**Planetary rover test bed**

**Who needs it and why**
- Our field service team runs driving and sampling trials for space research groups on dry, rocky test grounds. It builds and repairs its own equipment.
- It needs a wheeled rover that carries cameras, takes soil samples and can be altered between trials.

**Volume and cost**
- One machine a year.
- Materials, bought parts and machining: no more than €80,000.

**Size and mass**
- 45 kg at most.
- Folded for transport, it fits a cage 1,450 mm long, 1,300 mm wide and 1,400 mm high.

**Driving**
- 0.15 m/s on level ground.
- Climbs a firm 25° slope, and stays there without power.
- Turns on the spot and drives sideways.
- With any one wheel on a 150 mm rock, every wheel still carries load and the body leans sideways no more than 8°.
- 300 mm clear under the body, between the left and right wheels.

**Seeing and sampling**
- Main cameras at least 1.0 m above ground, able to turn 150° to either side.
- Lifts 0.3 kg of soil from the ground, 250 mm ahead of the front wheels.

**Power**
- 25.2 V battery; 2.5 hours at 60 W.
- Recharges from a socket indoors, and at 50 W in full sun outdoors.

**Safety**
- One emergency stop, to fit a standard 22.3 mm hole, stops all motion and holds the wheels. The computer stays on.
- The same happens if the computer hangs.

**Environment and service**
- Dry ground only, with abrasive sand and dust.
- Each wheel with its support, and the sampling equipment, comes off with hand tools and without cutting a cable.

**Design reasoning**

**What the ground asks**

I budget 35 kg, but the pieces add up to an estimated 39.6 kg, so I use the higher figure for loads.

The hard case is the whole weight on the two wheels of one side, just before tipping: 39.6 × 9.81 / 2 = 194 N per wheel. For the slope I take the full 45 kg: 45 × 9.81 × sin 25° × 0.1 / 4 = 4.7 N m at each 200 mm wheel.

**Four wheels that stay down**

Six wheels would ride more smoothly. They also need two more gearmotors with brakes, two more wheels and their supports. The cost aim decides for four.

A rigid frame would leave one wheel in the air on a rock. With springs, each wheel must give 150 / 4 = 37.5 mm. At 110 N per wheel the spring could be no stiffer than 2.9 N/mm, and the body would nod whenever the arm moves.

So each leg pivots on the body, and a cross bar at each end makes its two legs move oppositely. Two free bars would let the body roll over. Fixing one bar is the cheapest cure, but the body then follows that axle fully: asin(150 / 678) = 12.8°, over the 8° limit. Three mitre gears join the two bar shafts instead and halve the lean to 6.4°. The linkage has one freedom, no spring and no motor.

Hardened 10 mm dowels stop the bars at ±17°, which lets each wheel move about 130 mm up and 110 mm down.

**Carrying 80 N m through the middle**

In the hard case a push rod carries 194 × 460 / 229 = 390 N. At 206 mm along the bar that is 80 N m in each shaft.

The shafts are 7075-T6 with Ø20 journals. A 6 mm key presses on the 6061-T6 bar with 8,000 / (2.5 × 28) = 114 MPa.

The gear teeth work at a mean radius of 25.4 mm, so each mesh carries 3.15 kN and the idler's pin takes 6.3 kN sideways. The pin is phosphor bronze, on a milled stand dowelled to the floor. Shims set the backlash.

**Legs that hide their cables**

Each leg is two Ø35 × 1.5 tubes, bonded and pinned into milled fittings. At the shin's upper socket the bending is 194 × 0.236 = 46 N m, or 36 MPa on a section modulus of 1,268 mm³. The bore matters more than strength: the motors' 12 mm plugs must pass right through. A welded leg would need straightening and re-boring.

The legs lift the body high. The lowest point between its ends, the rim of an axle cap, is 386 mm above ground.

**Wheels that steer about their own middle**

Skid steering saves four drives but cannot go sideways. Each wheel therefore steers ±95°, with its centre on the steering axis.

A stone under the tread's edge has a 51 mm lever. One wheel at its 12 N m peak makes 120 × 0.051 = 6.1 N m; all four at their rated 6 N m make 12.2 N m. The steering gives 12 N m rated and 20 peak, through a 21:1 gearmotor and a 100:1 strain-wave unit rated at 16 N m and 37 peak. That unit's cross roller bearing also carries the wheel.

The strut is 8 mm 5052-H32 plate with one bend. With a stone under the tread's outer edge, the load lies 131 mm from the plate's middle: 25.4 N m on the 23 mm left beside the upper sleeve screw is about 104 MPa.

The wheel motor lies in a fixed sleeve, and the hub runs round it on two 6808 bearings behind a lip seal. It gives 6 N m rated at 100°/s. Its brake holds 0.03 × 531 = 16 N m without power.

**A roof large enough for 50 W**

The body's top is 508 × 332 mm, or 0.17 m². The laminates give about 180 W/m², so 50 W needs some 0.28 m². Two side wings and a rear wing carry 20, 20 and 30 W.

A solid side wing 6 mm thick would weigh 2.4 kg. Two 0.5 mm skins on a 5 mm honeycomb weigh about 0.5 kg.

**Mast and arm**

A fixed square post holds the pan and tilt actuators. The main lenses are 1,171 mm up when level, and about 1,090 mm when tilted fully down.

The arm has links of 350 and 383 mm. With the shoulder at its 110° limit the elbow is 510 mm above ground, and the remaining 596 mm reaches the soil 390 mm ahead of the wheels.

Loose soil may weigh only 1.2 g/cm³, so 0.3 kg needs 300 / 1.2 = 250 cm³. Scoops 58 mm wide and 22 mm deep would hold 48 cm³ between them. These are 101 mm wide and 32 mm deep, and hold 2 × 125.7 = 251 cm³ when closed. Their hollows are milled in steps that follow the sloping back, which leaves walls of about 1.5 mm and saves weight at the arm's end. To see the lips past that back, the hand camera must stand 32 × 106 / 60 = 57 mm from the hand's axis; it stands at 58.

Stretched out, the payload alone asks 0.3 × 9.81 × 0.896 = 2.6 N m of the shoulder. With the arm's own mass I estimate 9.0 N m against 10 rated, and 4.3 against 5 at the elbow. Scoops full of soil at 1.5 g/cm³ carry 0.38 kg, which makes it 9.7 and 4.8. These rest on estimated masses, so the arm must be weighed before it lifts that much at full stretch. Ultrasonic motors hold by friction, so the arm has no brakes.

**Making one machine**

At one a year, no mould or die pays. Plates and sheets are laser-cut or milled, round pieces turned, and tubes sawn from stock. Most pieces are 6061-T6. Milled pockets keep inner corners that a cutter can reach.

The drum is hard anodised against sand. The wheel's drive cap is stainless steel because its small key would load aluminium almost to its yield. Motors, reducers, bearings, gears, cameras and computer are bought.

**Power, stop and cables**

The pack holds 25.2 × 7 = 176 Wh. Charger and socket join it ahead of the main switch, so the rover charges while switched off.

The stop button and a watchdog timer both cut the drive rail and drop the wheel brakes. The computer runs on a separate rail.

Four equal drive boards serve the legs. Two cables run inside each leg, and the wheel's cable forms a free loop between two clips for steering. Legs and arm unplug under the floor.

**Putting it together**

Keels and axles go under the floor; boards, battery, differential and end walls follow. The deck arrives with its electronics and mast post. Then come side panels, foil, end frames and cross bars.

Each leg is built complete and slides onto its axle, held by one cap screw and the push rod's pin. Roof, camera head and arm go on last. The foil is taped and peels off to reach battery and boards.

**Check against the brief**

- One a year: met; nothing needs special tooling.
- Cost: open; the €80,000 isn't shown until parts and machining are quoted. Four wheels, stock material and standard bought parts serve it.
- Mass: met by estimate, 39.6 kg of 45; to be weighed.
- Cage: met. About 1,285 mm long with wheels turned and arm folded, 1,169 wide, 1,247 high at the worst tilt, inside 1,450 × 1,300 × 1,400.
- Speed: met, 0.17 m/s against 0.15.
- Slope: met for torque if all wheels grip, 4.7 N m against 6 driving and 16 holding. If only the lower two grip, each needs 9.3, over the rating but just under the 9.5 cap that the steering needs. Grip and motor heat are to be tested.
- Spot turn and sideways driving: met, ±95°.
- 150 mm rock: met for wheel contact and lean, 6.4° against 8°. Climbing onto it is to be tested.
- Clearance: met, 386 mm against 300.
- Cameras: met, at least 1,090 mm and ±170° against 1,000 and ±150°.
- Sampling: met for reach, 390 mm against 250. Volume is just met, with no margin: 251 cm³ × 1.2 g/cm³ = 0.30 kg with both scoops full. If they fill less in loose soil, they must grow. Filling and lifting to be tested.
- Battery: met with a new pack, 176 / 60 = 2.9 hours against 2.5.
- Charging: socket fitted; 70 W of laminates against 50 W, output to be tested.
- Stop and watchdog: provided for, to be tested. The button fits the 22.3 mm hole.
- Dry, dusty ground: hub and steering bearings are sealed; wear to be tested. The body is not watertight and still needs dust gaskets; the 6804 bearings of legs and cross bars must be ordered sealed.
- Removal: met, by screws and plugs.

Some weak spots stay open. If the idler pin's clamped step gave no help, its seat would see about 260 MPa at the mouth, above the yield of 240; the stand must become 7075-T6, which yields near 500. The stand's legs are only about 6 mm thick near the feet, and their bending has to be worked out. Both then need a load test. The steering has no brake, and four wheels at peak torque against one stone make 24.5 N m, which overpowers its motor. The drive boards must cap each wheel at 9.5 N m, which makes 19.4 against 20. The steering's hold without power must be measured, and a brake added if it slips.

design.py (build123d, millimetres) builds the pieces and their assembly, and ends with product, the parts list, where each made piece names the folder of its shop programs. Its other words: bodies: what moves as one, the first standing still; joins: how the copies of a body hold; joints: a tree, each at 0 in the pose drawn; stops: copies that meet at the end of a range; loops: pins that close a linkage; couples: gears, screws, belts and cables; rolls: how it runs on the floor; cables: drawn only; order: each copy with the way it comes from, and how far; show: about six seconds of the product at work; along: threaded on before the wire is fixed; yearly: how many are made in a year; spec: the ratings, loads, sizes and flows of such a product; drives: what moves each axis; tools: tool points with their payload. Part 1 of 4:

FILE: design.py
"""Planetary rover test bed. It drives toward -x; its left side is -y."""

from math import acos, asin, atan2, cos, degrees, pi, radians, sin, tan

from build123d import *


# ---- General
LEAD_IN = 0.5
SLIP = 0.05  # play of a pilot, taken off the male side
GLUE_GAP = 0.2  # on the diameter of a bonded tube
PITCH = {2: 0.4, 3: 0.5, 4: 0.7, 5: 0.8, 6: 1, 8: 1.25}
CLEAR = {2: 2.4, 3: 3.4, 4: 4.5, 5: 5.5, 6: 6.6, 8: 9}
BEARING = {"6804": (20, 32, 7), "6808": (40, 52, 7)}  # ISO 15 bore, outside, width
SEAT = {number: size[1] - 0.02 for number, size in BEARING.items()}  # N7 housing bores
TIGHT, EASY = 0.01, -0.02  # on a journal: k5 for a pressed ring, g6 for one that slides on and is clamped or shut in
PIN_GRIP = 0.03  # a hole that holds a dowel is reamed so much smaller
BUSH = (12, 14, 8)  # ISO 3547 bore, outside, length
DOWEL_D, DOWEL_L = 5, 12  # ISO 8734
SLOT_RUN, SLOT_PLAY = 1, 0.04  # of two locating dowels, one enters a round hole, the other a slot: between its ends' centres, and on its width

# ---- Body
BODY_L, BODY_W, BODY_Z, BODY_H = 508, 332, 455, 297
PLATE, SKIN, SIDE_T, BAY_R = 8, 1.5, 2.5, 6  # plates, the skin under their bays, side panels
FLOOR_L, FLOOR_W = BODY_L - 2 * PLATE, BODY_W - 2 * SIDE_T
DECK_Z = BODY_Z + BODY_H
END_SCREWS, SIDE_SCREWS = (-130, 0, 130), (-170, 0, 170)
FOIL_T, FOIL_H, CREASE_W, CREASE_H = 0.1, 277, 13, 1.8  # metallised film, taped on
SIDE_FOIL_L, END_FOIL_L = BODY_L - 0.6, BODY_W + 2 * FOIL_T
SIDE_CREASES = [(22, 34), (46, 96), (72, 160), (112, 196), (150, 222), (196, 244), (236, 264)]  # heights at the left and the right edge
END_CREASES = [(196, 180), (226, 200), (248, 224), (267, 267)]
DRIVE_BOARD, POWER_BOARD, BOARD_T, BOSS_D = (90, 60), (114, 122), 1.6, 7
BOARD_SCREWS = {DRIVE_BOARD: (82, 52), POWER_BOARD: (88, 92)}
LEG_BOARD_AT, MAST_BOARD_X, POWER_BOARD_X = (174, 110), -63, -174
DRIVE_PLUGS = {"first": (-39, 11), "second": (-39, -12), "supply": (38, 0)}
POWER_PLUGS = {"battery": (49, 27), "switch": (14, 31), "charger": (49, 9), "inlet": (51, -6), "arm": (51, -21), "radio": (51, -35), "stop": (-51, 33), "computer": (-51, -24),
               "front left": (-26, -54), "mast": (0, -54), "rear left": (26, -54), "front right": (-24, 54), "rear right": (24, 54)}
BATTERY, BATTERY_X = (150, 75, 68), 135
PAD, PAD_FITTED = (25, 60, 6), 4  # foam between strap and battery, free and squeezed
STRAP_W, STRAP_T, STRAP_R, STRAP_HOLE_Y, STRAP_END_Y = 25, 1.5, 1.5, 52, 60
GROMMET_D, ROOF_GROMMET = 16, (125, 0)
STRUT_HOLE, SPAR_HOLE, POST_HOLE = 13, 7, 20  # for grommets; a leg's 12 mm plug passes the first, a USB plug the last
PANEL_M, PANEL_NECK, PANEL_PLAY = 12, 12, 0.2  # thread of the main switch and the sockets, a socket's neck, play in the hole
LEG_CONNECTOR_X, LEG_PLUG_L = 96, 32
LEG_CABLES = {"Wheel": ("first", 92, -2.6, 5), "Steering": ("second", 118, 2.6, 4)}  # the board's plug, the connector's y, offset in the leg and diameter
ARM_CONNECTOR_M, ARM_CONNECTOR_AT, ARM_CONNECTOR_TURN, ARM_PLUG_END = 18, (-34, 88), 235, (28, 0, 18)
SWITCH_AT, SWITCH_NECK = (135, 246), 28  # in an end wall: the main switch behind, the charging socket in front
UNITS = {"Computer": ((-16, -96), (126, 96, 36)), "Arm driver": ((-16, 96), (126, 96, 30)), "Charger": ((125, -104), (100, 70, 25)),
         "Radio": ((125, 104), (100, 70, 22)), "Inertial unit": ((24, 0), (44, 40, 22))}  # place under the deck and size
UNIT_PLUGS = {"Computer": {"supply": (-45, -20), "radio": (45, -10), "arm driver": (10, 30), "inertial unit": (35, 30), "right camera": (-50, 30), "left camera": (-50, 14),
                           "science camera": (-50, -2), "elbow camera": (-30, 30), "hand camera": (-14, 30)},
              "Arm driver": {"supply": (-45, -25), "computer": (10, -30), "arm": (-24, 10)},
              "Charger": {"battery": (-36, 15), "left laminate": (-14, 15), "right laminate": (2, 15), "rear laminate": (18, 15)},
              "Radio": {"supply": (-30, -15), "computer": (-5, -20), "right antenna": (-20, 20), "left antenna": (30, 0)},
              "Inertial unit": {"computer": (0, 0)}}
UNIT_INSET, PLUG_D, PLUG_L = 6, 9, 8  # the plugs stand in their sockets
ANTENNA_AT, ANTENNA_L, ANTENNA_HOLE = (-133, 138), 290, 10

# ---- Suspension
PIVOT_X, PIVOT_Z, BEAM_Y, KNEE_X = 70, 412, 196, 282
SPLAY, SLOPE = 30, 42  # the shin in plan, and its fall
TUBE_D, TUBE_WALL, SOCKET, WAY_D = 35, 1.5, 26, 28
LEG_PIN, ARM_PIN = (4, 8), (3, 22)  # ISO 8750 spring pins in the middle of each socket clock the bonded tubes
FITTING_W = 42
EYE_R, EYE_L, EYE_WINDOW_X, EYE_WAY_D = 24, 70, 32, 22
KNEE_BACK, KNEE_TOP, KNEE_BOTTOM, KNEE_MOUTH = 30, 43, -23, (50, 2)
SHIN_FREE = 175
ROD_S, ROD_Z, FORK_W, ROD_END_R = 20, 31, 16.1, 9
KEEL_Y, KEEL_T, KEEL_SCREWS = 148, 14, (-75, -25, 25, 75)
AXLE_D, RING_SHOULDER, RING_CLEAR = 24, 23, 28  # shoulders for the inner and outer ring of a 6804
AXLE_END = BEAM_Y + FITTING_W / 2 - 0.5  # short of the cap, so that its screw clamps the inner rings and their spacer
AXLE_SPACER_L = FITTING_W - 2 * BEARING["6804"][2]
AXLE_CAP_D, AXLE_CAP_T = 52, 12
BAR_Z, BAR_HALF, BAR_H, BAR_T, BAR_WEB = 600, 224, 38, 30, 14
ROD_X, ROD_Y = KNEE_X + ROD_S * cos(radians(SPLAY)), BEAM_Y + ROD_S * sin(radians(SPLAY))
ROD_L = BAR_Z - PIVOT_Z - ROD_Z
ROD_END_L, ROD_NECK, NUT_H = 33, 23, 2.5  # ISO 12240-4 K rod end M5: centre to tip, and centre to the push rod
ROD_SWELL = (48, 88)  # the thick part of the push rod
FRAME_T, FRAME_HALF, FRAME_LOW, FRAME_HIGH = 12, 112, -166, 20  # about the cross bar's axis
FRAME_X = BODY_L / 2
FRAME_WINDOW, FRAME_RELIEF = (22, 82), 1  # the foil passes behind the rails, between the posts
FRAME_SCREWS = [(y, z) for y in (-98, 98) for z in (-122, 0)]
STOP_D, STOP_L, STOP_Y, BAR_SWING, LEG_SWING = 10, 60, 98, 17, 15  # two hardened dowels locate a frame on its wall and end the cross bar's swing
STOP_Z = -(BAR_H + STOP_D) / 2 / cos(radians(BAR_SWING)) - STOP_Y * tan(radians(BAR_SWING))
BRACKET_SCREWS = [(y, z) for y in (-11, 11) for z in (-60, -90)]
SHAFT_D, JOURNAL_D, BAR_CAP_D, BAR_CAP_T = 25, BEARING["6804"][0], 30, 5
GEAR_M, GEAR_Z, GEAR_FACE, GEAR_FRONT, GEAR_BACK, GEAR_HUB, GEAR_SCREW = 2, 30, 13, 22, 54, 36, 45  # from the cones' apex
BACKLASH, SHIM_T = 0.1, 0.5  # each gear's distance from the apex is set by a pack of DIN 988 shims, 0.1 to 1 thick
KEY_W, KEY_L, KEY_IN_SHAFT, KEY_IN_HUB, KEYS_AT = 6, 28, 3.5, 2.8, (36.5, ROD_X)  # DIN 6885 B, under the gear and under the cross bar
STAND_T, STAND_HALF, STAND_SCREW_Y, STAND_DOWEL, STAND_TOP = 26, 60, 48, (8, 55), GEAR_FRONT - 0.1 - SHIM_T
STAND_DOWEL_DEPTH = DOWEL_L / 2 + 3
PIN_PILOT, PIN_SEAT, PIN_HEAD = 15, 12, 4  # the idler's pin

# ---- Steering
STEER_S, HOUSING_Z, HOUSING_H, HOUSING_D, TAIL_L = 286, 220, 34, 76, 80
REDUCER_D, REDUCER_Z, REDUCER_TOP, REDUCER_PCD = 62, 6, 30.5, 56  # flat strain wave gear unit of size 17, from the housing's underside
OUTPUT_D, OUTPUT_Z, OUTPUT_PCD, WAVE_SCREW_Z = 38, 4, 27, 20.5  # its output flange, and the set screw of its wave generator
LID_T, LID_GAP, LID_SINK = 5, 0.2, 3.5  # the lid bears on the gear unit, clear of the housing's rim
STEER_FLANGE_D, STEER_FLANGE_T, STEER_PILOT = 44, 6, 10
STEER_SWING, STEER_STOP_R, STEER_STOP_ANGLE, FAN_R = 95, 27.5, 90 - SPLAY, 32  # a fan on the flange meets a dowel in the housing
STEER_MOTOR_D, STEER_MOTOR_L, STEER_MOTOR_PCD, STEER_MOTOR_PILOT, STEER_DRIVE_D, STEER_FLAT = 22, 78, 18, 12, 4, 0.5
MOUTH_S = KNEE_MOUTH[0] + SHIN_FREE * cos(radians(SLOPE)) - STEER_S  # the foot's mouth, from the steering axis
MOUTH_Z = PIVOT_Z + KNEE_MOUTH[1] - SHIN_FREE * sin(radians(SLOPE)) - HOUSING_Z
FOOT_END, FOOT_TOP = -46, 100
CHEEK_T, CHEEK_W = 4, 44
TAIL_SCREWS, FOOT_SCREWS = [(-70, 11), (-54, 25)], [(-56, 49), (-64, 83)]
CLIP_ANGLE, CLIP_Z, STRUT_CLIP_Z, CLIP_T, CLIP_EYE = 135, 20, -34, 2, (8.5, 3.6)  # P-clips at both ends of the wheel cable's loop
FRONT_LEFT_STEER = -28

# ---- Wheel; w runs outward along the axle from the wheel's middle
WHEEL_R, WHEEL_HALF = 100, 70  # its middle lies on the steering axis
DRUM_R, DRUM_WALL, TREAD_HALF, MOUTH_R = 97, 2, 51, 65
CLEATS, CLEAT_T, CLEAT_ROOT = 12, 3, 6.5
RIM_SCREW_W, RIM_SCREWS, RIM_SCREW_ANGLE, RIM_SINK = 46, 6, 7, 0.3  # sunk in the lee of a cleat
LAND_R, RECESS_W = 94, (41, -49)  # the wall is thicker under them, and recessed between the drum's ends
DISC_FACE_W, DISC_SEAT_W, HUB_PCD, HUB_FLANGE_D = 73, 68.5, 64, 74
DISC_RING_R, DISC_RING_W, DISC_RING_DEPTH = 58, 4, 0.6
CAP_D, CAP_T, CAP_PCD, CAP_PILOT, CAP_START_W = 32, 7, 24, 16, 60
STRUT_T, STRUT_R, STRUT_W, STRUT_PAD, STRUT_TIP, STRUT_TAIL, STRUT_FACE_W = 8, 12, 30, 48, 14, 52, -76
STRUT_Z = HOUSING_Z - 1 - STEER_FLANGE_T
SLEEVE_FLANGE_D, SLEEVE_FLANGE_T, SLEEVE_PCD, SLEEVE_BORE, SEAL_D, SEAL_T = 66, 10, 54, 35, 45, 4
HUB_BEARINGS_W, HUB_START_W = (-14, 52), -20
COVER_T, COVER_HOLE, RETAINER_D, RETAINER_T = 2, 18, 43.5, 2  # the retainer bears on the outer bearing's inner ring only
SLEEVE_W, SLEEVE_END_W = STRUT_FACE_W + COVER_T, HUB_BEARINGS_W[1] + BEARING["6808"][2] + SLIP
WHEEL_MOTOR_W, WHEEL_MOTOR_L, WHEEL_MOTOR_PCD, WHEEL_MOTOR_PILOT, WHEEL_DRIVE_D = 55, 125, 26, 18, 8
WHEEL_KEY_W, WHEEL_KEY_L, WHEEL_KEY_TOP, WHEEL_KEYWAY = 3, 18, 5.2, 5.4  # DIN 6885 A; its top and the keyway's floor from the axis

# ---- Roof
SPAR_T, SPAR_H, SPAR_X, SPAR_SCREW_Y = 6, 14, 195, 130
ROOF_T, ROOF_HALF, CELL_T = 1, 290, 1.2
WING_SKIN, WING_CORE, INSERT_D = 0.5, 5, 12  # sandwich board: two skins on a honeycomb core, with potted inserts and edges
WING_T = 2 * WING_SKIN + WING_CORE
WING_W, WING_GAP, WING_RISE, WING_SCREWS = 293, 2, 2.5, (12, 262)
REAR_X, REAR_L, REAR_LIFT, REAR_DROOP, REAR_SPAR_Y, REAR_SCREWS, REAR_FEET = 252, 378, 25, 2.5, 110, (12, 340), (209, 232)
CELL_W, CELL_MARGIN, LEAD_AT, LEAD_HOLE = 502, 10, (0, 36), 14  # a laminate lies between its wing's rows of screws
STOP_AT, STOP_NECK, STOP_INSERT_D, STOP_LEAD_Y = (-258, 228), 20, 32, 150  # the stop button, at the rear wing's right edge
STOP_HOLE = 22.3  # IEC 60947-5-1 hole for a 22 mm button

# ---- Actuators of mast and arm: case, its pilot and bolt circle, output flange and its bolt circle, screw size
SHOULDER = dict(d=56, length=50, pilot=38, pcd=48, flange=26, flange_pcd=19, out=8, m=3, plate=5)  # strain wave gear of size 14
LARGE = dict(d=46, length=46, pilot=30, pcd=38, flange=26, flange_pcd=19, out=8, m=3, plate=5)  # of size 11 in the arm, 8 in the mast
SMALL = dict(d=28, length=28, pilot=15, pcd=22, flange=13, flange_pcd=9, out=7, m=2, plate=4)
SMALL_PLUG = (13.5, 0, -24.5)  # the end of its plug, on the encoder's flank
TURRET_H, TURRET_FOOT, TURRET_RIM = 66, 34, 2

# ---- Mast
MAST_X, POST_W, POST_WALL, POST_L = -140, 55, 2, 320
MAST_FOOT_W, MAST_FOOT_T, MAST_BOLTS, SPIGOT_L, POST_SCREW, MAST_CAP_T = 84, 8, 68, 22, (18, 11), 6
POST_GROMMET_Z = 235
HEAD_AHEAD, HEAD_UP, HEAD_BAR, HEAD_SCREW, LUG_T = 40, 44, (30, 324, 22), 8, 8
HANGER_T, CAMERA_W, CAMERA_L, CAMERA_DROP, CAMERA_SCREW = 3, 29, 36, 28, 9
SCIENCE_CAMERA_Y, SCIENCE_SINK = -68, 3.2

# ---- Arm
ARM_X, SHOULDER_Z, UPPER_ARM, FOREARM = -383, 630, 350, 383
UPPER_LEAN, FORE_LEAN, JAW_OPEN = 9, 28, 22  # from upright, from hanging, from shut
ARM_TUBE_D, ARM_TUBE_WALL, ARM_SOCKET, NECK_W, LUG_L = 16, 1.5, 25, 22, 55
UPPER_TIES, FORE_TIES = (110, UPPER_ARM - 90), (95, FOREARM - 80)  # along the links
ARM_LOOM_D, UPPER_LOOM_D, FORE_LOOM_D = 9, 8, 6  # for eight, six and four leads
ELBOW_L, ELBOW_TUBE_Z, ELBOW_PAD, WRIST_L, WRIST_TUBE_Z = 62, -12, 33, 48, -9
ELBOW_CAMERA_SCREWS = (-4, -16)
ROLL_AT, JAW_AT, PALM_HALF, HAND_CAMERA_X, HAND_CAMERA_D = 70, 36, 25, -58, 12
HAND_CAMERA_TAIL, HAND_CAMERA_NOSE = 38, 26  # it looks over the fixed scoop's sloping back at the lips
SCOOP_L, SCOOP_BACK, SCOOP_SLOPE, SCOOP_H, SCOOP_W, EAR_T, WRIST_T = 100, 22, 40, 32, 101, 4, 6
SCOOP_STEPS = [(SCOOP_SLOPE + 4 * k, SCOOP_H - 1.7 - 2.09 * k) for k in range(15)]  # end and depth of each step of its hollow, which follows the sloping back
BRACKET_W, BRACKET_H, BRACKET_ROOT = 50, 62, 6
YAW_Z = SHOULDER_Z - TURRET_H - LARGE["out"]
BRACKET_L = -ARM_X - FRAME_X - FRAME_T

UP, DOWN = (Align.CENTER, Align.CENTER, Align.MIN), (Align.CENTER, Align.CENTER, Align.MAX)
SIGNS = (-1, 1)
CORNERS = [(i, j) for i in SIGNS for j in SIGNS]


# ---------------------------------------------------------------- Sketches and holes
def outline(points, plane=Plane.XY):
    """A polygon; a third number rounds that corner."""
    with BuildSketch(plane) as sketch:
        Polygon(*[p[:2] for p in points], align=None)
        for p in points:
            if len(p) > 2:
                fillet(sketch.vertices().sort_by_distance((*p[:2], 0))[0], p[2])
    return sketch.sketch


def section(points):
    """Half the section (r, z) of a turned piece; a third number chamfers that corner."""
    with BuildSketch(Plane.XZ) as sketch:
        Polygon(*[p[:2] for p in points], align=None)
        for p in points:
            if len(p) > 2:
                chamfer(sketch.vertices().sort_by_distance((*p[:2], 0))[0], p[2])
    return sketch.sketch


def windows(boxes, radius, plane=Plane.XY):
    """Rounded rectangles (u0, u1, v0, v1)."""
    with BuildSketch(plane) as sketch:
        for u0, u1, v0, v1 in boxes:
            with Locations(((u0 + u1) / 2, (v0 + v1) / 2)):
                RectangleRounded(abs(u1 - u0), abs(v1 - v0), radius)
    return sketch.sketch


def keyhole(radius, width, length, blend, plane=Plane.XY):
    """A round head at the origin with a neck along +x (or -x, for a negative length)."""
    with BuildSketch(plane) as sketch:
        Circle(radius)
        with Locations((length / 2, 0)):
            Rectangle(abs(length), width)
        if blend:
            fillet([v for v in sketch.vertices() if abs(abs(v.Y) - width / 2) < 1e-6 and abs(v.X) < radius], blend)
    return sketch.sketch


def dowel_slot(d, at, mate, inward):
    """On a face, for the second dowel of a pair. It points at the first, so it keeps the piece from turning and leaves their distance free."""
    with BuildSketch(Plane(origin=at, x_dir=Vector(mate) - Vector(at), z_dir=inward)) as sketch:
        SlotCenterToCenter(SLOT_RUN, d + SLOT_PLAY)
    return sketch.sketch


def facing(way, points):
    """Places at the points whose z looks along way: out of a face."""
    return [Plane(origin=p, z_dir=way).location for p in points]


def ring(pcd, count, z=0, start=45):
    """Points on a bolt circle."""
    return [(*polar(pcd / 2, start + k * 360 / count), z) for k in range(count)]


def polar(length, angle, origin=(0, 0)):
    return origin[0] + length * cos(radians(angle)), origin[1] + length * sin(radians(angle))


def hole(d, depth):
    Cylinder(d / 2, depth, align=DOWN, mode=Mode.SUBTRACT)


def seat(d, depth):
    """A bore with a lead-in."""
    hole(d, depth)
    Cone(d / 2, d / 2 + LEAD_IN, LEAD_IN, align=DOWN, mode=Mode.SUBTRACT)


def tapped(m, depth):
    """A blind thread, drilled three pitches deeper."""
    hole(m, depth)
    hole(round(m - PITCH[m], 1), depth + 3 * PITCH[m])


def sunk(m, depth, below=0):
    """A clearance hole, countersunk for ISO 10642; the head lies so far below the face."""
    hole(CLEAR[m], depth)
    rim = 1.12 * m + 2 * below
    with Locations((0, 0, below)):
        Cone(CLEAR[m] / 2, rim, rim - CLEAR[m] / 2, align=DOWN, mode=Mode.SUBTRACT)


def keyway(width, to, length):
    """From the bore's axis toward +x."""
    Box(to, width + 0.02, length, align=(Align.MIN, Align.CENTER, Align.MAX), mode=Mode.SUBTRACT)


def pin_hole(d, across, place):
    """Through both walls of a socket or tube, along the z of a place on its axis."""
    with Locations(place):
        Cylinder(d / 2, across + 2, mode=Mode.SUBTRACT)


def case_seat(size):
    """In a plate that lies on an actuator's face, from the plate's outside: the pilot's bore and four screw holes."""
    hole(size["pilot"], size["plate"])
    with PolarLocations(size["pcd"] / 2, 4, 45):
        hole(CLEAR[size["m"]], size["plate"])


def flange_seat(size, depth):
    """In a piece that sits on an actuator's output, from the side toward it: a recess 1 deep and four screw holes."""
    hole(size["flange"], 1)
    with PolarLocations(size["flange_pcd"] / 2, 4, 45):
        hole(CLEAR[size["m"]], depth)


def board_holes(size):
    return [(i * BOARD_SCREWS[size][0] / 2, j * BOARD_SCREWS[size][1] / 2, 0) for i, j in CORNERS]


def unit_holes(size):
    return [(i * (size[0] / 2 - UNIT_INSET), j * (size[1] / 2 - UNIT_INSET), 0) for i, j in CORNERS]


BOARDS = [*[("Drive board", Pos(i * LEG_BOARD_AT[0], j * LEG_BOARD_AT[1]) * Rot(0, 0, 90 - 90 * i), DRIVE_BOARD) for i, j in CORNERS],
          ("Mast board", Pos(MAST_BOARD_X, 0) * Rot(0, 0, -90), DRIVE_BOARD), ("Power board", Pos(POWER_BOARD_X, 0), POWER_BOARD)]
LEG_CONNECTORS = {kind: [(i * LEG_CONNECTOR_X, j * y) for i, j in CORNERS] for kind, (_, y, _, _) in LEG_CABLES.items()}
STAND_DOWELS = [(s * STAND_DOWEL[0], s * STAND_DOWEL[1]) for s in SIGNS]
STOP_PINS = [(i * STOP_Y, STOP_Z) for i in SIGNS]
STAND_SLOT_AT, STAND_HOLE_AT = [(y, BODY_Z + PLATE - BAR_Z, x) for x, y in STAND_DOWELS]  # under the stand's feet
WALL_SLOT_AT, WALL_HOLE_AT = [(u, BAR_Z - BODY_Z + v, PLATE) for u, v in STOP_PINS]  # on an end wall's outer face


# ---------------------------------------------------------------- Body
def edge_threads():
    """Threads in the four edges of floor and deck."""
    for s in SIGNS:
        with Locations(*facing((s, 0, 0), [(s * FLOOR_L / 2, y, PLATE / 2) for y in END_SCREWS])):
            tapped(4, 9.5)
        with Locations(*facing((0, s, 0), [(x, s * FLOOR_W / 2, PLATE / 2) for x in SIDE_SCREWS])):
            tapped(3, 6.5)


def make_floor():
    bays = [(i * x0, i * x1, j * 68, j * y1) for i, j in CORNERS for x0, x1, y1 in ((16, 110, 143), (115, 233, 152))]
    bays += [(-233, -115, -63, 63), (-110, -16, -63, 63), (16, 55, -63, 63), (215, 233, -63, 63)]
    bays += [(x0, x1, j * 43, j * 63) for j in SIGNS for x0, x1 in ((60, 120), (150, 210))]
    bays += [(BATTERY_X - BATTERY[0] / 2 - 0.3, BATTERY_X + BATTERY[0] / 2 + 0.3, -BATTERY[1] / 2 - 0.3, BATTERY[1] / 2 + 0.3)]
    bosses = [(place * Pos(p)).position for _, place, size in BOARDS for p in board_holes(size)]
    with BuildPart() as floor:
        Box(FLOOR_L, FLOOR_W, PLATE, align=UP)
        extrude(windows(bays, BAY_R, Plane.XY.offset(SKIN)), PLATE, mode=Mode.SUBTRACT)
        with Locations(*bosses):
            Cylinder(BOSS_D / 2, PLATE, align=UP)
        with Locations((0, 0, PLATE)):
            with Locations(*bosses):
                hole(3, PLATE)
            with Locations(*[(BATTERY_X, j * STRAP_HOLE_Y) for j in SIGNS]):
                hole(4, PLATE)
            with Locations(*[(x, j * (KEEL_Y + KEEL_T / 2)) for x in KEEL_SCREWS for j in SIGNS]):
                hole(CLEAR[5], PLATE)
            with Locations(*[(0, j * STAND_SCREW_Y) for j in SIGNS]):
                hole(CLEAR[6], PLATE)
            with Locations(*STAND_DOWELS):
                hole(DOWEL_D - PIN_GRIP, PLATE)
            with Locations(*LEG_CONNECTORS["Wheel"], *LEG_CONNECTORS["Steering"]):
                hole(PANEL_M + PANEL_PLAY, PLATE)
            with Locations(ARM_CONNECTOR_AT):
                hole(ARM_CONNECTOR_M + PANEL_PLAY, PLATE)
        edge_threads()
    return floor.part


def make_deck():
    bays = [(-233, -201, j * 3, j * 152) for j in SIGNS] + [(201, 233, -102, 102)] + [(201, 233, j * 118, j * 152) for j in SIGNS]
    bays += [(x0, x1, j * y0, j * 152) for j in SIGNS for x0, x1, y0 in ((-189, -92, 44), (-87, 55, 40), (60, 189, 55))]
    bays += [(-87, 55, -35, 35), (60, 189, -50, 50)]
    with BuildPart() as deck:
        Box(FLOOR_L, FLOOR_W, PLATE, align=UP)
        extrude(windows(bays, BAY_R), PLATE - SKIN, mode=Mode.SUBTRACT)
        with Locations((0, 0, PLATE)):
            with Locations((MAST_X, 0)):
                hole(44, PLATE)
                with GridLocations(MAST_BOLTS, MAST_BOLTS, 2, 2):
                    hole(5, PLATE)
            with Locations(*[(i * SPAR_X, j * SPAR_SCREW_Y) for i, j in CORNERS], *[(x, j * REAR_SPAR_Y) for x in REAR_FEET for j in SIGNS]):
                hole(3, PLATE)
            for at, size in UNITS.values():
                with Locations(at), Locations(*unit_holes(size)):
                    hole(CLEAR[3], PLATE)
            with Locations(*[(ANTENNA_AT[0], j * ANTENNA_AT[1]) for j in SIGNS]):
                hole(ANTENNA_HOLE + 0.2, PLATE)
            with Locations(ROOF_GROMMET):
                hole(GROMMET_D, PLATE)
        edge_threads()
    return deck.part


def make_end_wall():
    """Flat: x across the body, y up from its underside, z outward."""
    axis = BAR_Z - BODY_Z
    lights = [(i * u0, i * u1, 14, v1) for i in SIGNS for u0, u1, v1 in ((6, 88, axis - 22), (108, 150, axis - 10))]
    lights += [(i * 6, u1, axis + 22, FOIL_H - 8) for i, u1 in zip(SIGNS, (-150, SWITCH_AT[0] - 15))]
    with BuildPart() as wall:
        Box(FLOOR_W, BODY_H, PLATE, align=(Align.CENTER, Align.MIN, Align.MIN))
        extrude(windows(lights, 10), PLATE, mode=Mode.SUBTRACT)
        with Locations((0, axis, PLATE)):
            hole(RING_CLEAR, PLATE)
            with Locations(*FRAME_SCREWS):
                hole(5, PLATE)
        with Locations(WALL_HOLE_AT):
            hole(STOP_D, PLATE)
        extrude(dowel_slot(STOP_D, WALL_SLOT_AT, WALL_HOLE_AT, (0, 0, -1)), PLATE, mode=Mode.SUBTRACT)
        with Locations((*SWITCH_AT, PLATE)):
            hole(PANEL_M + PANEL_PLAY, PLATE)
        with Locations(*[(u, v, PLATE) for u in END_SCREWS for v in (PLATE / 2, BODY_H - PLATE / 2)]):
            sunk(4, PLATE)
        for s in SIGNS:
            with Locations(*facing((s, 0, 0), [(s * FLOOR_W / 2, BODY_H / 2, PLATE / 2)])):
                tapped(3, 6.5)
    return wall.part


SIDE_HOLES = [(u, v, SIDE_T) for u in SIDE_SCREWS for v in (PLATE / 2, BODY_H - PLATE / 2)] + [(i * (BODY_L - PLATE) / 2, BODY_H / 2, SIDE_T) for i in SIGNS]


def make_side_panel():
    """Flat: x along the body, y up, z outward. Two diagonals brace it."""
    low, high, end = 16, FOIL_H - 8, BODY_L / 2 - 16
    with BuildPart() as panel:
        Box(BODY_L, BODY_H, SIDE_T, align=(Align.CENTER, Align.MIN, Align.MIN))
        for i in SIGNS:
            extrude(outline([(i * 24, low, 10), (i * end, low, 10), (i * end, high - 14, 10)]), SIDE_T, dir=(0, 0, 1), mode=Mode.SUBTRACT)
        extrude(outline([(0, low + 8, 10), (end - 12, high, 10), (12 - end, high, 10)]), SIDE_T, mode=Mode.SUBTRACT)
        with Locations(*SIDE_HOLES):
            sunk(3, SIDE_T)
    return panel.part


def creased(width, creases, top):
    """A film whose face lies at z = top. Its creases are straight, and run right across it"""
    with BuildPart() as slab:
        with Locations((0, FOIL_H / 2, top)):
            Box(width, FOIL_H, FOIL_T, align=DOWN)
        for left, right in creases:
            along = Vector(width, right - left)
            extrude(outline([(left - CREASE_W / 2, top), (left + CREASE_W / 2, top), (left, top + CREASE_H)], Plane.YZ.offset(-width / 2)), along.length, dir=along.normalized())
    return slab.part


def make_side_blanket():
    with BuildPart() as blanket:
        add(creased(SIDE_FOIL_L, SIDE_CREASES, FOIL_T))
        add(creased(SIDE_FOIL_L, SIDE_CREASES, 0), mode=Mode.SUBTRACT)
    return blanket.part


def make_end_blanket():
    """Three slots, open below, go round the frame's posts: the foil draws out upward, and nothing is bolted through it."""
    inner, outer = FRAME_WINDOW[0] + 0.5, FRAME_WINDOW[1] - 0.5
    slots = [(u0, u1, -10, BAR_Z - BODY_Z + FRAME_HIGH + 1) for u0, u1 in ((-FRAME_HALF - 1, -outer), (-inner, inner), (outer, FRAME_HALF + 1))]
    with BuildPart() as blanket:
        add(creased(END_FOIL_L, END_CREASES, FOIL_T))
        add(creased(END_FOIL_L, END_CREASES, 0), mode=Mode.SUBTRACT)
        extrude(windows(slots, 0.5), FOIL_T, mode=Mode.SUBTRACT)
        with Locations((*SWITCH_AT, FOIL_T)):
            hole(20, FOIL_T)
    return blanket.part


STRAP_HALF, STRAP_H = BATTERY[1] / 2 + 2, SKIN + BATTERY[2] + PAD_FITTED - PLATE  # inside the strap, and from its feet


def make_battery_strap():
    inner, outer = STRAP_R, STRAP_R + STRAP_T
    half = [(STRAP_HALF, STRAP_H, inner), (STRAP_HALF, 0, outer), (STRAP_END_Y, 0), (STRAP_END_Y, STRAP_T), (STRAP_HALF + STRAP_T, STRAP_T, inner), (STRAP_HALF + STRAP_T, STRAP_H + STRAP_T, outer)]
    with BuildPart() as strap:
        extrude(outline(half + [(-p[0], *p[1:]) for p in reversed(half)], Plane.YZ), STRAP_W / 2, both=True)
        with Locations(*[(0, j * STRAP_HOLE_Y, STRAP_T) for j in SIGNS]):
            hole(CLEAR[4], STRAP_T)
    return strap.part


def bare_board(size):
    with BuildPart() as board:
        Box(*size, BOARD_T, align=UP)
        with Locations((0, 0, BOARD_T)), Locations(*board_holes(size)):
            hole(3.2, BOARD_T)
    return board.part


def make_drive_board():
    return bare_board(DRIVE_BOARD)


def make_mast_board():
    return bare_board(DRIVE_BOARD)


def make_power_board():
    return bare_board(POWER_BOARD)


# ---------------------------------------------------------------- Suspension
def make_keel():
    """x along the body, y up from the axles, z outward from the inner face."""
    top, half = BODY_Z - PIVOT_Z, PIVOT_X + 18
    boss = BEAM_Y - FITTING_W / 2 - KEEL_Y
    with BuildPart() as keel:
        extrude(outline([(-half, -18, 17), (half, -18, 17), (half, top), (-half, top)]), KEEL_T)
        extrude(windows([(-50, 50, -9, 24)], 8, Plane.XY.offset(3)), KEEL_T, mode=Mode.SUBTRACT)
        with Locations(*[(i * PIVOT_X, 0) for i in SIGNS]):
            Cylinder(RING_SHOULDER / 2, boss, align=UP)
        with Locations(*facing((0, 0, -1), [(i * PIVOT_X, 0, 0) for i in SIGNS])):
            seat(BEARING["6804"][0], boss)
        with Locations(*facing((0, 1, 0), [(x, top, KEEL_T / 2) for x in KEEL_SCREWS])):
            tapped(5, 12)
    return keel.part


def make_axle():
    journal = (BEARING["6804"][0] + EASY) / 2
    half = [(AXLE_D / 2, KEEL_Y), (journal, KEEL_Y), (journal, AXLE_END, LEAD_IN), (0, AXLE_END)]
    with BuildPart() as axle:
        revolve(section([(p[0], -p[1], *p[2:]) for p in reversed(half)] + half), Axis.Z)
        for s in SIGNS:
            with Locations(*facing((0, 0, s), [(0, 0, s * AXLE_END)])):
                tapped(8, 18)
    return axle.part


def make_axle_cap():
    with BuildPart() as cap:
        revolve(section([(CLEAR[8] / 2, 0), (RING_SHOULDER / 2, 0), (RING_SHOULDER / 2, 1), (AXLE_CAP_D / 2, 1, LEAD_IN), (AXLE_CAP_D / 2, AXLE_CAP_T, 2), (7.5, AXLE_CAP_T), (7.5, 4), (CLEAR[8] / 2, 4)]), Axis.Z)
    return cap.part


SHIN_WAY = Vector(cos(radians(SLOPE)), 0, -sin(radians(SLOPE)))
EYE_PIN = Pos(EYE_L - SOCKET / 2, 0)
KNEE_SHIN_PIN = Pos(Vector(KNEE_MOUTH[0], 0, KNEE_MOUTH[1]) - SHIN_WAY * SOCKET / 2) * Rot(90, 0, 0)
FOOT_PIN = Pos(Vector(MOUTH_S, 0, MOUTH_Z) + SHIN_WAY * SOCKET / 2) * Rot(90, 0, 0)


def knee_beam_pin(hand):
    return Rot(0, 0, -hand * SPLAY) * Pos(SOCKET / 2 - KNEE_BACK, 0) * Rot(90, 0, 0)


def make_leg_eye():
    """The pivot along z, the beam tube along +x; the cables leave by the window."""
    outside, width = SEAT["6804"], BEARING["6804"][2]
    with BuildPart() as eye:
        extrude(outline([(-EYE_R, -EYE_R, EYE_R - 0.5), (EYE_R, -EYE_R), (EYE_L, -FITTING_W / 2), (EYE_L, FITTING_W / 2), (EYE_R, EYE_R), (-EYE_R, EYE_R, EYE_R - 0.5)]), FITTING_W / 2, both=True)
        Cylinder(RING_CLEAR / 2, FITTING_W, mode=Mode.SUBTRACT)
        for s in SIGNS:
            with Locations(*facing((0, 0, s), [(0, 0, s * FITTING_W / 2)])):
                seat(outside, width)
        extrude(windows([(EYE_WINDOW_X - 10, EYE_WINDOW_X + 9, -12, 12)], 5.5), FITTING_W, both=True, mode=Mode.SUBTRACT)
        with Locations(*facing((1, 0, 0), [(EYE_L, 0, 0)])):
            seat(TUBE_D + GLUE_GAP, SOCKET)
            hole(EYE_WAY_D, SOCKET + 8)
        pin_hole(LEG_PIN[0], FITTING_W, EYE_PIN)
    return eye.part


BEAM_L, SHIN_L = KNEE_X - KNEE_BACK - PIVOT_X - EYE_L + 2 * SOCKET, SHIN_FREE + 2 * SOCKET


def tube(d, wall, length, pin=0, socket=0):
    """pin: a cross hole along y, in the middle of the socket at each end."""
    with BuildPart() as piece:
        Cylinder(d / 2, length, align=UP)
        Cylinder(d / 2 - wall, length, align=UP, mode=Mode.SUBTRACT)
        for z in (socket / 2, length - socket / 2) if pin else ():
            pin_hole(pin, d, Pos(0, 0, z) * Rot(90, 0, 0))
    return piece.part


def make_axle_spacer():
    return tube(RING_SHOULDER, 1.4, AXLE_SPACER_L)


def make_beam_tube():
    return tube(TUBE_D, TUBE_WALL, BEAM_L, LEG_PIN[0], SOCKET)


def make_shin_tube():
    return tube(TUBE_D, TUBE_WALL, SHIN_L, LEG_PIN[0], SOCKET)


def knee(hand):
    """x outward in the shin's plane, z up from the beam's axis. The beam leaves to the side of hand."""
    half, back = FITTING_W / 2, 180 - SPLAY
    mouth, mitre = polar(KNEE_BACK, back), half * tan(radians(SPLAY / 2))
    nose, chin = polar(51, 90 - SLOPE, KNEE_MOUTH), polar(-51, 90 - SLOPE, KNEE_MOUTH)
    with BuildPart() as block:
        extrude(outline([(-mitre, -half), (nose[0], -half), (nose[0], half), (mitre, half, 10), polar(half, back - 90, mouth), polar(half, back + 90, mouth)]), 2 * KNEE_TOP, both=True)
        extrude(outline([(-50, KNEE_BOTTOM), (-6, KNEE_BOTTOM, 10), chin, nose, (nose[0], KNEE_TOP), (-50, KNEE_TOP)], Plane.XZ), FITTING_W, both=True, mode=Mode.INTERSECT)
        with Locations(*facing((*polar(1, back), 0), [(*mouth, 0)])):
            seat(TUBE_D + GLUE_GAP, SOCKET)
            hole(WAY_D, SOCKET + 18)  # cable way
        with Locations(*facing(SHIN_WAY, [(KNEE_MOUTH[0], 0, KNEE_MOUTH[1])])):
            seat(TUBE_D + GLUE_GAP, SOCKET)
        extrude(windows([(ROD_S - 17, ROD_S + 15, -FORK_W / 2, FORK_W / 2)], 5.5, Plane.XY.offset(2)), KNEE_TOP, mode=Mode.SUBTRACT)
        with Locations(*facing((0, -1, 0), [(ROD_S, -half, ROD_Z)])):
            hole(5, FITTING_W)
            hole(5.2, half)
            hole(9, 5)
        for place in (knee_beam_pin(1), KNEE_SHIN_PIN):
            pin_hole(LEG_PIN[0], FITTING_W, place)
        if hand < 0:
            mirror(about=Plane.XZ, mode=Mode.REPLACE)
    return block.part


def make_knee_a():
    return knee(1)


def make_knee_b():
    return knee(-1)


def make_foot():
    """In the steering housing's coordinates: it stands on the housing's tail."""
    mouth = (MOUTH_S, MOUTH_Z)
    heel, brow = polar(-54, 90 - SLOPE, mouth), polar((FOOT_TOP - MOUTH_Z) / cos(radians(SLOPE)), 90 - SLOPE, mouth)
    with BuildPart() as foot:
        extrude(outline([(heel[0], HOUSING_H), (FOOT_END, HOUSING_H), (FOOT_END, FOOT_TOP, 6), brow, heel], Plane.XZ), FITTING_W / 2, both=True)
        with Locations(*facing(-SHIN_WAY, [(MOUTH_S, 0, MOUTH_Z)])):
            seat(TUBE_D + GLUE_GAP, SOCKET)
            hole(WAY_D, SOCKET + 16)  # cable way
        extrude(windows([(-11, 11, HOUSING_H + 6, FOOT_TOP - 8)], 5.5, Plane.YZ.offset(FOOT_END)), -27, mode=Mode.SUBTRACT)
        with Locations(*facing((0, 1, 0), [(x, FITTING_W / 2, z) for x, z in FOOT_SCREWS])):
            hole(5, FITTING_W)
        pin_hole(LEG_PIN[0], FITTING_W, FOOT_PIN)
    return foot.part


def make_cheek():
    """Flat: x and y are the steering housing's x and z."""
    with BuildPart() as cheek:
        extrude(windows([(FOOT_END + 4 - CHEEK_W, FOOT_END + 4, 2, FOOT_TOP)], 6), CHEEK_T)
        with Locations(*[(*p, CHEEK_T) for p in TAIL_SCREWS + FOOT_SCREWS]):
            hole(CLEAR[5], CHEEK_T)
    return cheek.part


def make_end_frame():
    """x across the body, y up from the cross bar's axis, z outward."""
    inner, outer = FRAME_WINDOW
    posts = [(i * 86, i * 108, v0, v1) for i in SIGNS for v0, v1 in ((-110, -66), (-42, -12))] + [(-FRAME_HALF + 4, FRAME_HALF - 4, FRAME_LOW + 4, -138)] + [(i * 24, i * 86, -8, FRAME_HIGH - 4) for i in SIGNS]
    with BuildPart() as frame:
        extrude(windows([(-FRAME_HALF, FRAME_HALF, FRAME_LOW, FRAME_HIGH)], 6), FRAME_T)
        extrude(windows([(i * inner, i * outer, -134, -12) for i in SIGNS], 8), FRAME_T, mode=Mode.SUBTRACT)
        extrude(windows(posts + [(-18, 18, -132, -98), (-18, 18, -52, -20)], 5.5), FRAME_T - 2, mode=Mode.SUBTRACT)
        extrude(windows([(i * inner, i * outer, FRAME_LOW - 10, FRAME_HIGH + 10) for i in SIGNS], 1), FRAME_RELIEF, mode=Mode.SUBTRACT)
        with Locations(*facing((0, 0, -1), [(0, 0, 0)])):
            seat(SEAT["6804"], BEARING["6804"][2])
        with Locations((0, 0, FRAME_T)):
            hole(RING_CLEAR, FRAME_T)
            with Locations(*FRAME_SCREWS):
                hole(CLEAR[5], FRAME_T)
            with Locations(*STOP_PINS):
                hole(STOP_D - PIN_GRIP, FRAME_T)
            with Locations(*BRACKET_SCREWS):
                hole(4, FRAME_T)
    return frame.part


def make_cross_bar():
    """x across the body, y up, z along its shaft. Each end is a fork for a rod end."""
    with BuildPart() as bar:
        Box(2 * BAR_HALF, BAR_H, BAR_T)
        for i in SIGNS:
            for s in SIGNS:
                extrude(windows([(i * 22, i * 176, -BAR_H, BAR_H)], 1, Plane.XY.offset(s * BAR_WEB / 2)), s * BAR_T, mode=Mode.SUBTRACT)
            extrude(windows([(i * 34, i * 102, -12, 12), (i * 116, i * 166, -12, 12)], 6), BAR_T, both=True, mode=Mode.SUBTRACT)
            extrude(windows([(i * (ROD_Y - 16), i * (BAR_HALF + 10), -FORK_W / 2, FORK_W / 2)], 5.5, Plane.XZ.offset(-12)), BAR_H, mode=Mode.SUBTRACT)
        with Locations(*[(i * ROD_Y, 0, BAR_T / 2) for i in SIGNS]):
            hole(5, BAR_T)
            hole(5.2, BAR_T / 2)
        with Locations(*facing((0, 0, -1), [(0, 0, -BAR_T / 2)])):
            seat(JOURNAL_D, BAR_T)
        with Locations((0, 0, BAR_T / 2)):
            keyway(KEY_W, JOURNAL_D / 2 + KEY_IN_HUB, BAR_T)
    return bar.part


BAR_SHAFT_END = ROD_X + BAR_T / 2 - 0.5  # short of the cap, so that its screw clamps bar, spacer and inner ring
KEYSEAT_FLOOR = JOURNAL_D / 2 - KEY_IN_SHAFT


def make_bar_shaft():
    """z from the middle of the body; the keyseats look toward +x."""
    journal, pilot, shoulder = (JOURNAL_D + EASY) / 2, (BUSH[0] + EASY) / 2, GEAR_BACK + SHIM_T
    start = STAND_T / 2 - BUSH[2] + 1
    with BuildPart() as shaft:
        revolve(section([(0, start), (pilot, start, LEAD_IN), (pilot, STAND_T / 2 + 1), (journal, STAND_T / 2 + 1, LEAD_IN), (journal, shoulder), (SHAFT_D / 2, shoulder),
                         (SHAFT_D / 2, FRAME_X - 2), (RING_SHOULDER / 2, FRAME_X - 1), (RING_SHOULDER / 2, FRAME_X), (journal, FRAME_X), (journal, BAR_SHAFT_END, LEAD_IN), (0, BAR_SHAFT_END)]), Axis.Z)
        with BuildSketch(Plane.YZ.offset(KEYSEAT_FLOOR)):
            with Locations(*[(0, z) for z in KEYS_AT]):
                SlotCenterToCenter(KEY_L, KEY_W, rotation=90)
        extrude(amount=KEY_W, mode=Mode.SUBTRACT)
        with Locations((0, 0, BAR_SHAFT_END)):
            tapped(6, 13)
    return shaft.part


def make_bar_spacer():
    return tube(RING_SHOULDER, 1.4, ROD_X - BAR_T / 2 - FRAME_X - BEARING["6804"][2])


def make_bar_cap():
    with BuildPart() as cap:
        revolve(section([(0, 0), (BAR_CAP_D / 2, 0), (BAR_CAP_D / 2, BAR_CAP_T, 1), (0, BAR_CAP_T)]), Axis.Z)
        with Locations((0, 0, BAR_CAP_T)):
            sunk(6, BAR_CAP_T)
    return cap.part


def make_differential_stand():
    """x across the body, y up from the shafts' axis, z along them."""
    base, top = BODY_Z + PLATE - BAR_Z, STAND_TOP
    with BuildPart() as stand:
        extrude(outline([(-STAND_HALF, base), (STAND_HALF, base), (STAND_HALF, base + 20), (17, -14, 10), (13, top), (-13, top), (-17, -14, 10), (-STAND_HALF, base + 20)]), STAND_T / 2, both=True)
        extrude(outline([(-54, base + 20, 8), (54, base + 20, 8), (0, -2, 12)]), STAND_T, both=True, mode=Mode.SUBTRACT)
        extrude(windows([(-38, 38, base - 10, base + 13)], 6), STAND_T, both=True, mode=Mode.SUBTRACT)
        for s in SIGNS:
            with Locations(*facing((0, 0, s), [(0, 0, s * STAND_T / 2)])):
                seat(*BUSH[1:])
        with Locations(*facing((0, 1, 0), [(0, top, 0)])):
            seat(PIN_PILOT, PIN_SEAT)
            tapped(6, PIN_SEAT + 14)
        with Locations(*facing((0, -1, 0), [(i * STAND_SCREW_Y, base, 0) for i in SIGNS])):
            tapped(6, 14)
        with Locations(*facing((0, -1, 0), [STAND_HOLE_AT])):
            seat(DOWEL_D, STAND_DOWEL_DEPTH)
        extrude(dowel_slot(DOWEL_D, STAND_SLOT_AT, STAND_HOLE_AT, (0, 1, 0)), STAND_DOWEL_DEPTH, mode=Mode.SUBTRACT)
        extrude(dowel_slot(DOWEL_D + 2 * LEAD_IN, STAND_SLOT_AT, STAND_HOLE_AT, (0, 1, 0)), LEAD_IN, taper=45, mode=Mode.SUBTRACT)
    return stand.part


IDLER_PIN_L = GEAR_BACK - GEAR_FRONT + 0.2


def make_idler_pin():
    """Its step, at z = 0, stands on the shims; its head takes the idler's thrust."""
    pilot, shank, head = (PIN_PILOT + EASY) / 2, (JOURNAL_D - SLIP) / 2, JOURNAL_D / 2 + 4
    with BuildPart() as pin:
        revolve(section([(CLEAR[6] / 2, -PIN_SEAT), (pilot, -PIN_SEAT, LEAD_IN), (pilot, 0), (shank, 0, LEAD_IN), (shank, IDLER_PIN_L), (head, IDLER_PIN_L),
                         (head, IDLER_PIN_L + PIN_HEAD, LEAD_IN), (CLEAR[6] / 2, IDLER_PIN_L + PIN_HEAD)]), Axis.Z)
    return pin.part


def make_push_rod():
    """z from the lower ball's centre."""
    start, end = ROD_NECK, ROD_L - ROD_NECK
    with BuildPart() as rod:
        revolve(section([(0, start), (5, start, LEAD_IN), (5, ROD_SWELL[0] - 8), (8, ROD_SWELL[0]), (8, ROD_SWELL[1]), (5, ROD_SWELL[1] + 12), (5, end, LEAD_IN), (0, end)]), Axis.Z)
        for s, z in ((-1, start), (1, end)):
            with Locations(*facing((0, 0, s), [(0, 0, z)])):
                tapped(5, 16)
    return rod.part


# ---------------------------------------------------------------- Steering
def make_steering_housing():
    """A cup for the gear unit. Of its two dowel holes, each leg takes the one that lies outboard."""
    with BuildPart() as housing:
        extrude(keyhole(HOUSING_D / 2, FITTING_W, -TAIL_L, 8), HOUSING_H)
        extrude(windows([(3 - TAIL_L, FOOT_END - 1, -11, 11)], 5.5, Plane.XY.offset(3)), HOUSING_H, mode=Mode.SUBTRACT)
        with Locations((0, 0, HOUSING_H)):
            hole(STEER_FLANGE_D + 1, HOUSING_H)
            seat(REDUCER_D, HOUSING_H - REDUCER_Z)
        with Locations(*ring(REDUCER_PCD, 6, REDUCER_Z, 30)):
            hole(3, REDUCER_Z)
        with Locations(*[(*polar(STEER_STOP_R, s * STEER_STOP_ANGLE), REDUCER_Z) for s in SIGNS]):
            hole(DOWEL_D - PIN_GRIP, REDUCER_Z)
        for s in SIGNS:
            with Locations(*facing((*polar(1, s * CLIP_ANGLE), 0), [(*polar(HOUSING_D / 2, s * CLIP_ANGLE), CLIP_Z)])):
                hole(3, (HOUSING_D - REDUCER_D) / 2 + 1)
        with Locations(*facing((0, 1, 0), [(x, FITTING_W / 2, z) for x, z in TAIL_SCREWS])):
            hole(5, FITTING_W)
    return housing.part

def make_steering_lid():
    """z from the housing's rim. Its screws go through the gear unit into the housing's floor."""
    pilot, low = (REDUCER_D - SLIP) / 2, REDUCER_TOP - HOUSING_H
    with BuildPart() as lid:
        revolve(section([(STEER_MOTOR_PILOT / 2, 0), (pilot - 7, 0), (pilot - 7, low), (pilot, low, LEAD_IN), (pilot, LID_GAP), (HOUSING_D / 2, LID_GAP), (HOUSING_D / 2, LID_T, 1), (STEER_MOTOR_PILOT / 2, LID_T, 0.3)]), Axis.Z)
        with Locations(*ring(REDUCER_PCD, 6, LID_T, 30)):
            hole(CLEAR[3], LID_T - low)
            hole(6, LID_SINK)
        with Locations(*facing((0, 0, -1), ring(STEER_MOTOR_PCD, 4))):
            hole(CLEAR[2], LID_T)
            hole(4.2, 2)
    return lid.part


def make_steering_flange():
    """Between the gear unit's output and the strut; z from the housing's underside. The fan lies over the strut's neck, toward -y."""
    base, r, pilot = STRUT_Z - HOUSING_Z, STEER_FLANGE_D / 2, (STEER_PILOT - SLIP) / 2
    fan = 180 - STEER_SWING - degrees(asin(DOWEL_D / 2 / STEER_STOP_R))
    with BuildPart() as flange:
        with BuildSketch(Plane.XY.offset(base)) as plan:
            Circle(FAN_R)
            Polygon((0, 0), *[polar(2 * FAN_R, k * fan - 90) for k in (-1, 0, 1)], align=None, mode=Mode.INTERSECT)
            Circle(r)
            fillet([v for v in plan.vertices() if v.Y < -1 and Vector(v).length < r + 1], 4.5)
        extrude(amount=STEER_FLANGE_T)
        revolve(section([(0, base - 3), (pilot, base - 3, LEAD_IN), (pilot, base), (r, base), (r, REDUCER_Z - 0.5), (OUTPUT_D / 2, REDUCER_Z - 0.5, 0.3), (OUTPUT_D / 2, OUTPUT_Z), (0, OUTPUT_Z)]), Axis.Z)
        with Locations(*ring(OUTPUT_PCD, 4, OUTPUT_Z)):
            hole(CLEAR[5], OUTPUT_Z - base)
    return flange.part


STRUT_DROP = STRUT_Z - WHEEL_R  # the axle below the strut's top
STRUT_TAPER = 35  # it narrows from this far above the axle


def make_strut():
    """The steering axis along z, the top face at z = 0, the wheel toward +y."""
    bend_y, bend_z = STRUT_FACE_W + STRUT_R, -STRUT_T - STRUT_R
    tip = -STRUT_DROP - STRUT_TAIL - STRUT_TIP / 2
    with BuildPart() as strut:
        extrude(keyhole(STRUT_PAD / 2, STRUT_W, -bend_y, 10, Plane.XY.rotated((0, 0, -90))), -STRUT_T)
        with BuildSketch(Plane.YZ):
            with Locations((bend_y, bend_z)):
                Circle(STRUT_R + STRUT_T)
                Circle(STRUT_R, mode=Mode.SUBTRACT)
                Rectangle(STRUT_W, STRUT_W, align=(Align.MAX, Align.MIN), mode=Mode.INTERSECT)
        extrude(amount=STRUT_W / 2, both=True)
        half = [(STRUT_TIP / 2, tip, 5), (STRUT_W / 2, STRUT_TAPER - STRUT_DROP), (STRUT_W / 2, bend_z)]
        extrude(outline(half + [(-p[0], *p[1:]) for p in reversed(half)], Plane.XZ.offset(-STRUT_FACE_W)), STRUT_T)
        hole(STEER_PILOT, STRUT_T)
        with Locations(*facing((0, 0, -1), ring(OUTPUT_PCD, 4, -STRUT_T))):
            sunk(5, STRUT_T)
        with Locations(*facing((0, 1, 0), [(0, STRUT_FACE_W, -STRUT_DROP)])):
            hole(STRUT_HOLE, STRUT_T)
        with Locations(*facing((0, 1, 0), [(-CLIP_EYE[0], STRUT_FACE_W, STRUT_CLIP_Z)])):
            hole(3, STRUT_T)
        with Locations(*facing((0, 1, 0), [(0, STRUT_FACE_W, s * SLEEVE_PCD / 2 - STRUT_DROP) for s in SIGNS])):
            hole(CLEAR[5], STRUT_T)
    return strut.part


# ---------------------------------------------------------------- Wheel; z is w
def make_sleeve():
    journal, flange_w = (BEARING["6808"][0] + TIGHT) / 2, SLEEVE_W + SLEEVE_FLANGE_T
    with BuildPart() as sleeve:
        revolve(section([(SLEEVE_BORE / 2, SLEEVE_W, LEAD_IN), (SLEEVE_FLANGE_D / 2, SLEEVE_W, LEAD_IN), (SLEEVE_FLANGE_D / 2, flange_w, LEAD_IN), (SEAL_D / 2, flange_w),
                         (SEAL_D / 2, HUB_BEARINGS_W[0], 0.8), (journal, HUB_BEARINGS_W[0]), (journal, SLEEVE_END_W, LEAD_IN),
                         (WHEEL_MOTOR_PILOT / 2, SLEEVE_END_W), (WHEEL_MOTOR_PILOT / 2, WHEEL_MOTOR_W), (SLEEVE_BORE / 2, WHEEL_MOTOR_W)]), Axis.Z)
        with Locations(*ring(WHEEL_MOTOR_PCD, 4, SLEEVE_END_W)):
            hole(CLEAR[3], SLEEVE_END_W - WHEEL_MOTOR_W)
        with Locations(*ring(SLEEVE_PCD, 2, flange_w, 90)):
            hole(5, SLEEVE_FLANGE_T)
    return sleeve.part


def make_sleeve_cover():
    """It shuts the motor's bore; the strut and its grommet shut the hole in its middle."""
    spigot = (SLEEVE_BORE - 0.2) / 2
    with BuildPart() as cover:
        revolve(section([(COVER_HOLE / 2, STRUT_FACE_W), (SLEEVE_FLANGE_D / 2, STRUT_FACE_W), (SLEEVE_FLANGE_D / 2, SLEEVE_W), (spigot, SLEEVE_W), (spigot, SLEEVE_W + 3, LEAD_IN), (COVER_HOLE / 2, SLEEVE_W + 3)]), Axis.Z)
        with Locations(*ring(SLEEVE_PCD, 2, SLEEVE_W, 90)):
            hole(CLEAR[5], COVER_T)
    return cover.part


def make_bearing_retainer():
    """On the sleeve's end, under the gearmotor's four screws: it keeps the wheel on."""
    with BuildPart() as retainer:
        Cylinder(RETAINER_D / 2, RETAINER_T, align=UP)
        with Locations((0, 0, RETAINER_T)):
            hole(WHEEL_MOTOR_PILOT, RETAINER_T)
        with Locations(*ring(WHEEL_MOTOR_PCD, 4, RETAINER_T)):
            hole(CLEAR[3], RETAINER_T)
    return retainer.part


def make_hub():
    outside, width = SEAT["6808"], BEARING["6808"][2]
    r, flange_w = outside / 2, DISC_SEAT_W - 7
    with BuildPart() as hub:
        revolve(section([(r, HUB_START_W, LEAD_IN), (r + 2, HUB_START_W, 0.3), (r + 2, flange_w), ((HUB_FLANGE_D - SLIP) / 2, flange_w), ((HUB_FLANGE_D - SLIP) / 2, DISC_SEAT_W, 0.3), (r, DISC_SEAT_W, LEAD_IN),
                         (r, HUB_BEARINGS_W[1]), (r - 1.5, HUB_BEARINGS_W[1]), (r - 1.5, HUB_BEARINGS_W[0] + width), (r, HUB_BEARINGS_W[0] + width)]), Axis.Z)
        with Locations(*ring(HUB_PCD, 6, DISC_SEAT_W, 30)):
            hole(4, 7)
    return hub.part


RIM_HOLES = [Rot(0, 0, RIM_SCREW_ANGLE + k * 360 / RIM_SCREWS) * Pos(DRUM_R, 0, RIM_SCREW_W) * Rot(0, 90, 0) for k in range(RIM_SCREWS)]


def make_disc():
    spigot, web = LAND_R - SLIP, WHEEL_HALF - 2
    with BuildPart() as disc:
        revolve(section([(CAP_PILOT / 2, DISC_SEAT_W), (HUB_FLANGE_D / 2, DISC_SEAT_W), (HUB_FLANGE_D / 2, web - 0.5), (MOUTH_R, web - 0.5), (spigot - 4.5, TREAD_HALF + 2.5), (spigot - 4.5, RIM_SCREW_W - 4),
                         (spigot, RIM_SCREW_W - 4, LEAD_IN), (spigot, TREAD_HALF), (DRUM_R, TREAD_HALF), (DRUM_R, TREAD_HALF + 1.5), (MOUTH_R + 1, WHEEL_HALF), (43, WHEEL_HALF), (40, DISC_FACE_W), (CAP_PILOT / 2, DISC_FACE_W, LEAD_IN)]), Axis.Z)
        with BuildSketch(Plane.XY.offset(WHEEL_HALF)):
            Circle(DISC_RING_R + DISC_RING_W / 2)
            Circle(DISC_RING_R - DISC_RING_W / 2, mode=Mode.SUBTRACT)
        extrude(amount=-DISC_RING_DEPTH, mode=Mode.SUBTRACT)
        with Locations(*ring(HUB_PCD, 6, DISC_FACE_W, 30)):
            sunk(4, DISC_FACE_W - DISC_SEAT_W)
        with Locations(*ring(CAP_PCD, 3, DISC_FACE_W, 60)):
            hole(3, DISC_FACE_W - DISC_SEAT_W)
        with Locations(*RIM_HOLES):
            hole(3, 9)
    return disc.part


def make_drum():
    recess = [(LAND_R, RECESS_W[0]), *[(DRUM_R - DRUM_WALL, w) for w in RECESS_W], (LAND_R, RECESS_W[1])]
    with BuildPart() as drum:
        revolve(section([(MOUTH_R, -WHEEL_HALF), (MOUTH_R + 5, -WHEEL_HALF), (WHEEL_R, -TREAD_HALF + 2), (WHEEL_R, TREAD_HALF, 1), (LAND_R, TREAD_HALF, LEAD_IN), *recess, (LAND_R, 0.5 - TREAD_HALF),
                         (MOUTH_R + 4, 2 - WHEEL_HALF), (MOUTH_R, 2 - WHEEL_HALF)]), Axis.Z)
        with BuildSketch() as tread:
            Circle(DRUM_R)
            with PolarLocations(DRUM_R, CLEATS):
                Rectangle(4 * CLEAT_ROOT, CLEAT_T)
            fillet([v for v in tread.vertices() if abs(Vector(v).length - DRUM_R) < 0.01], CLEAT_ROOT)  # the cutter's radius
        extrude(amount=WHEEL_HALF, both=True, mode=Mode.INTERSECT)
        with Locations(*RIM_HOLES):
            sunk(3, 4, RIM_SINK)
    return drum.part


CAP_SCREW = Pos(0, 0, DISC_FACE_W + CAP_T / 2) * Rot(0, 90, 0)  # its z runs out through the key
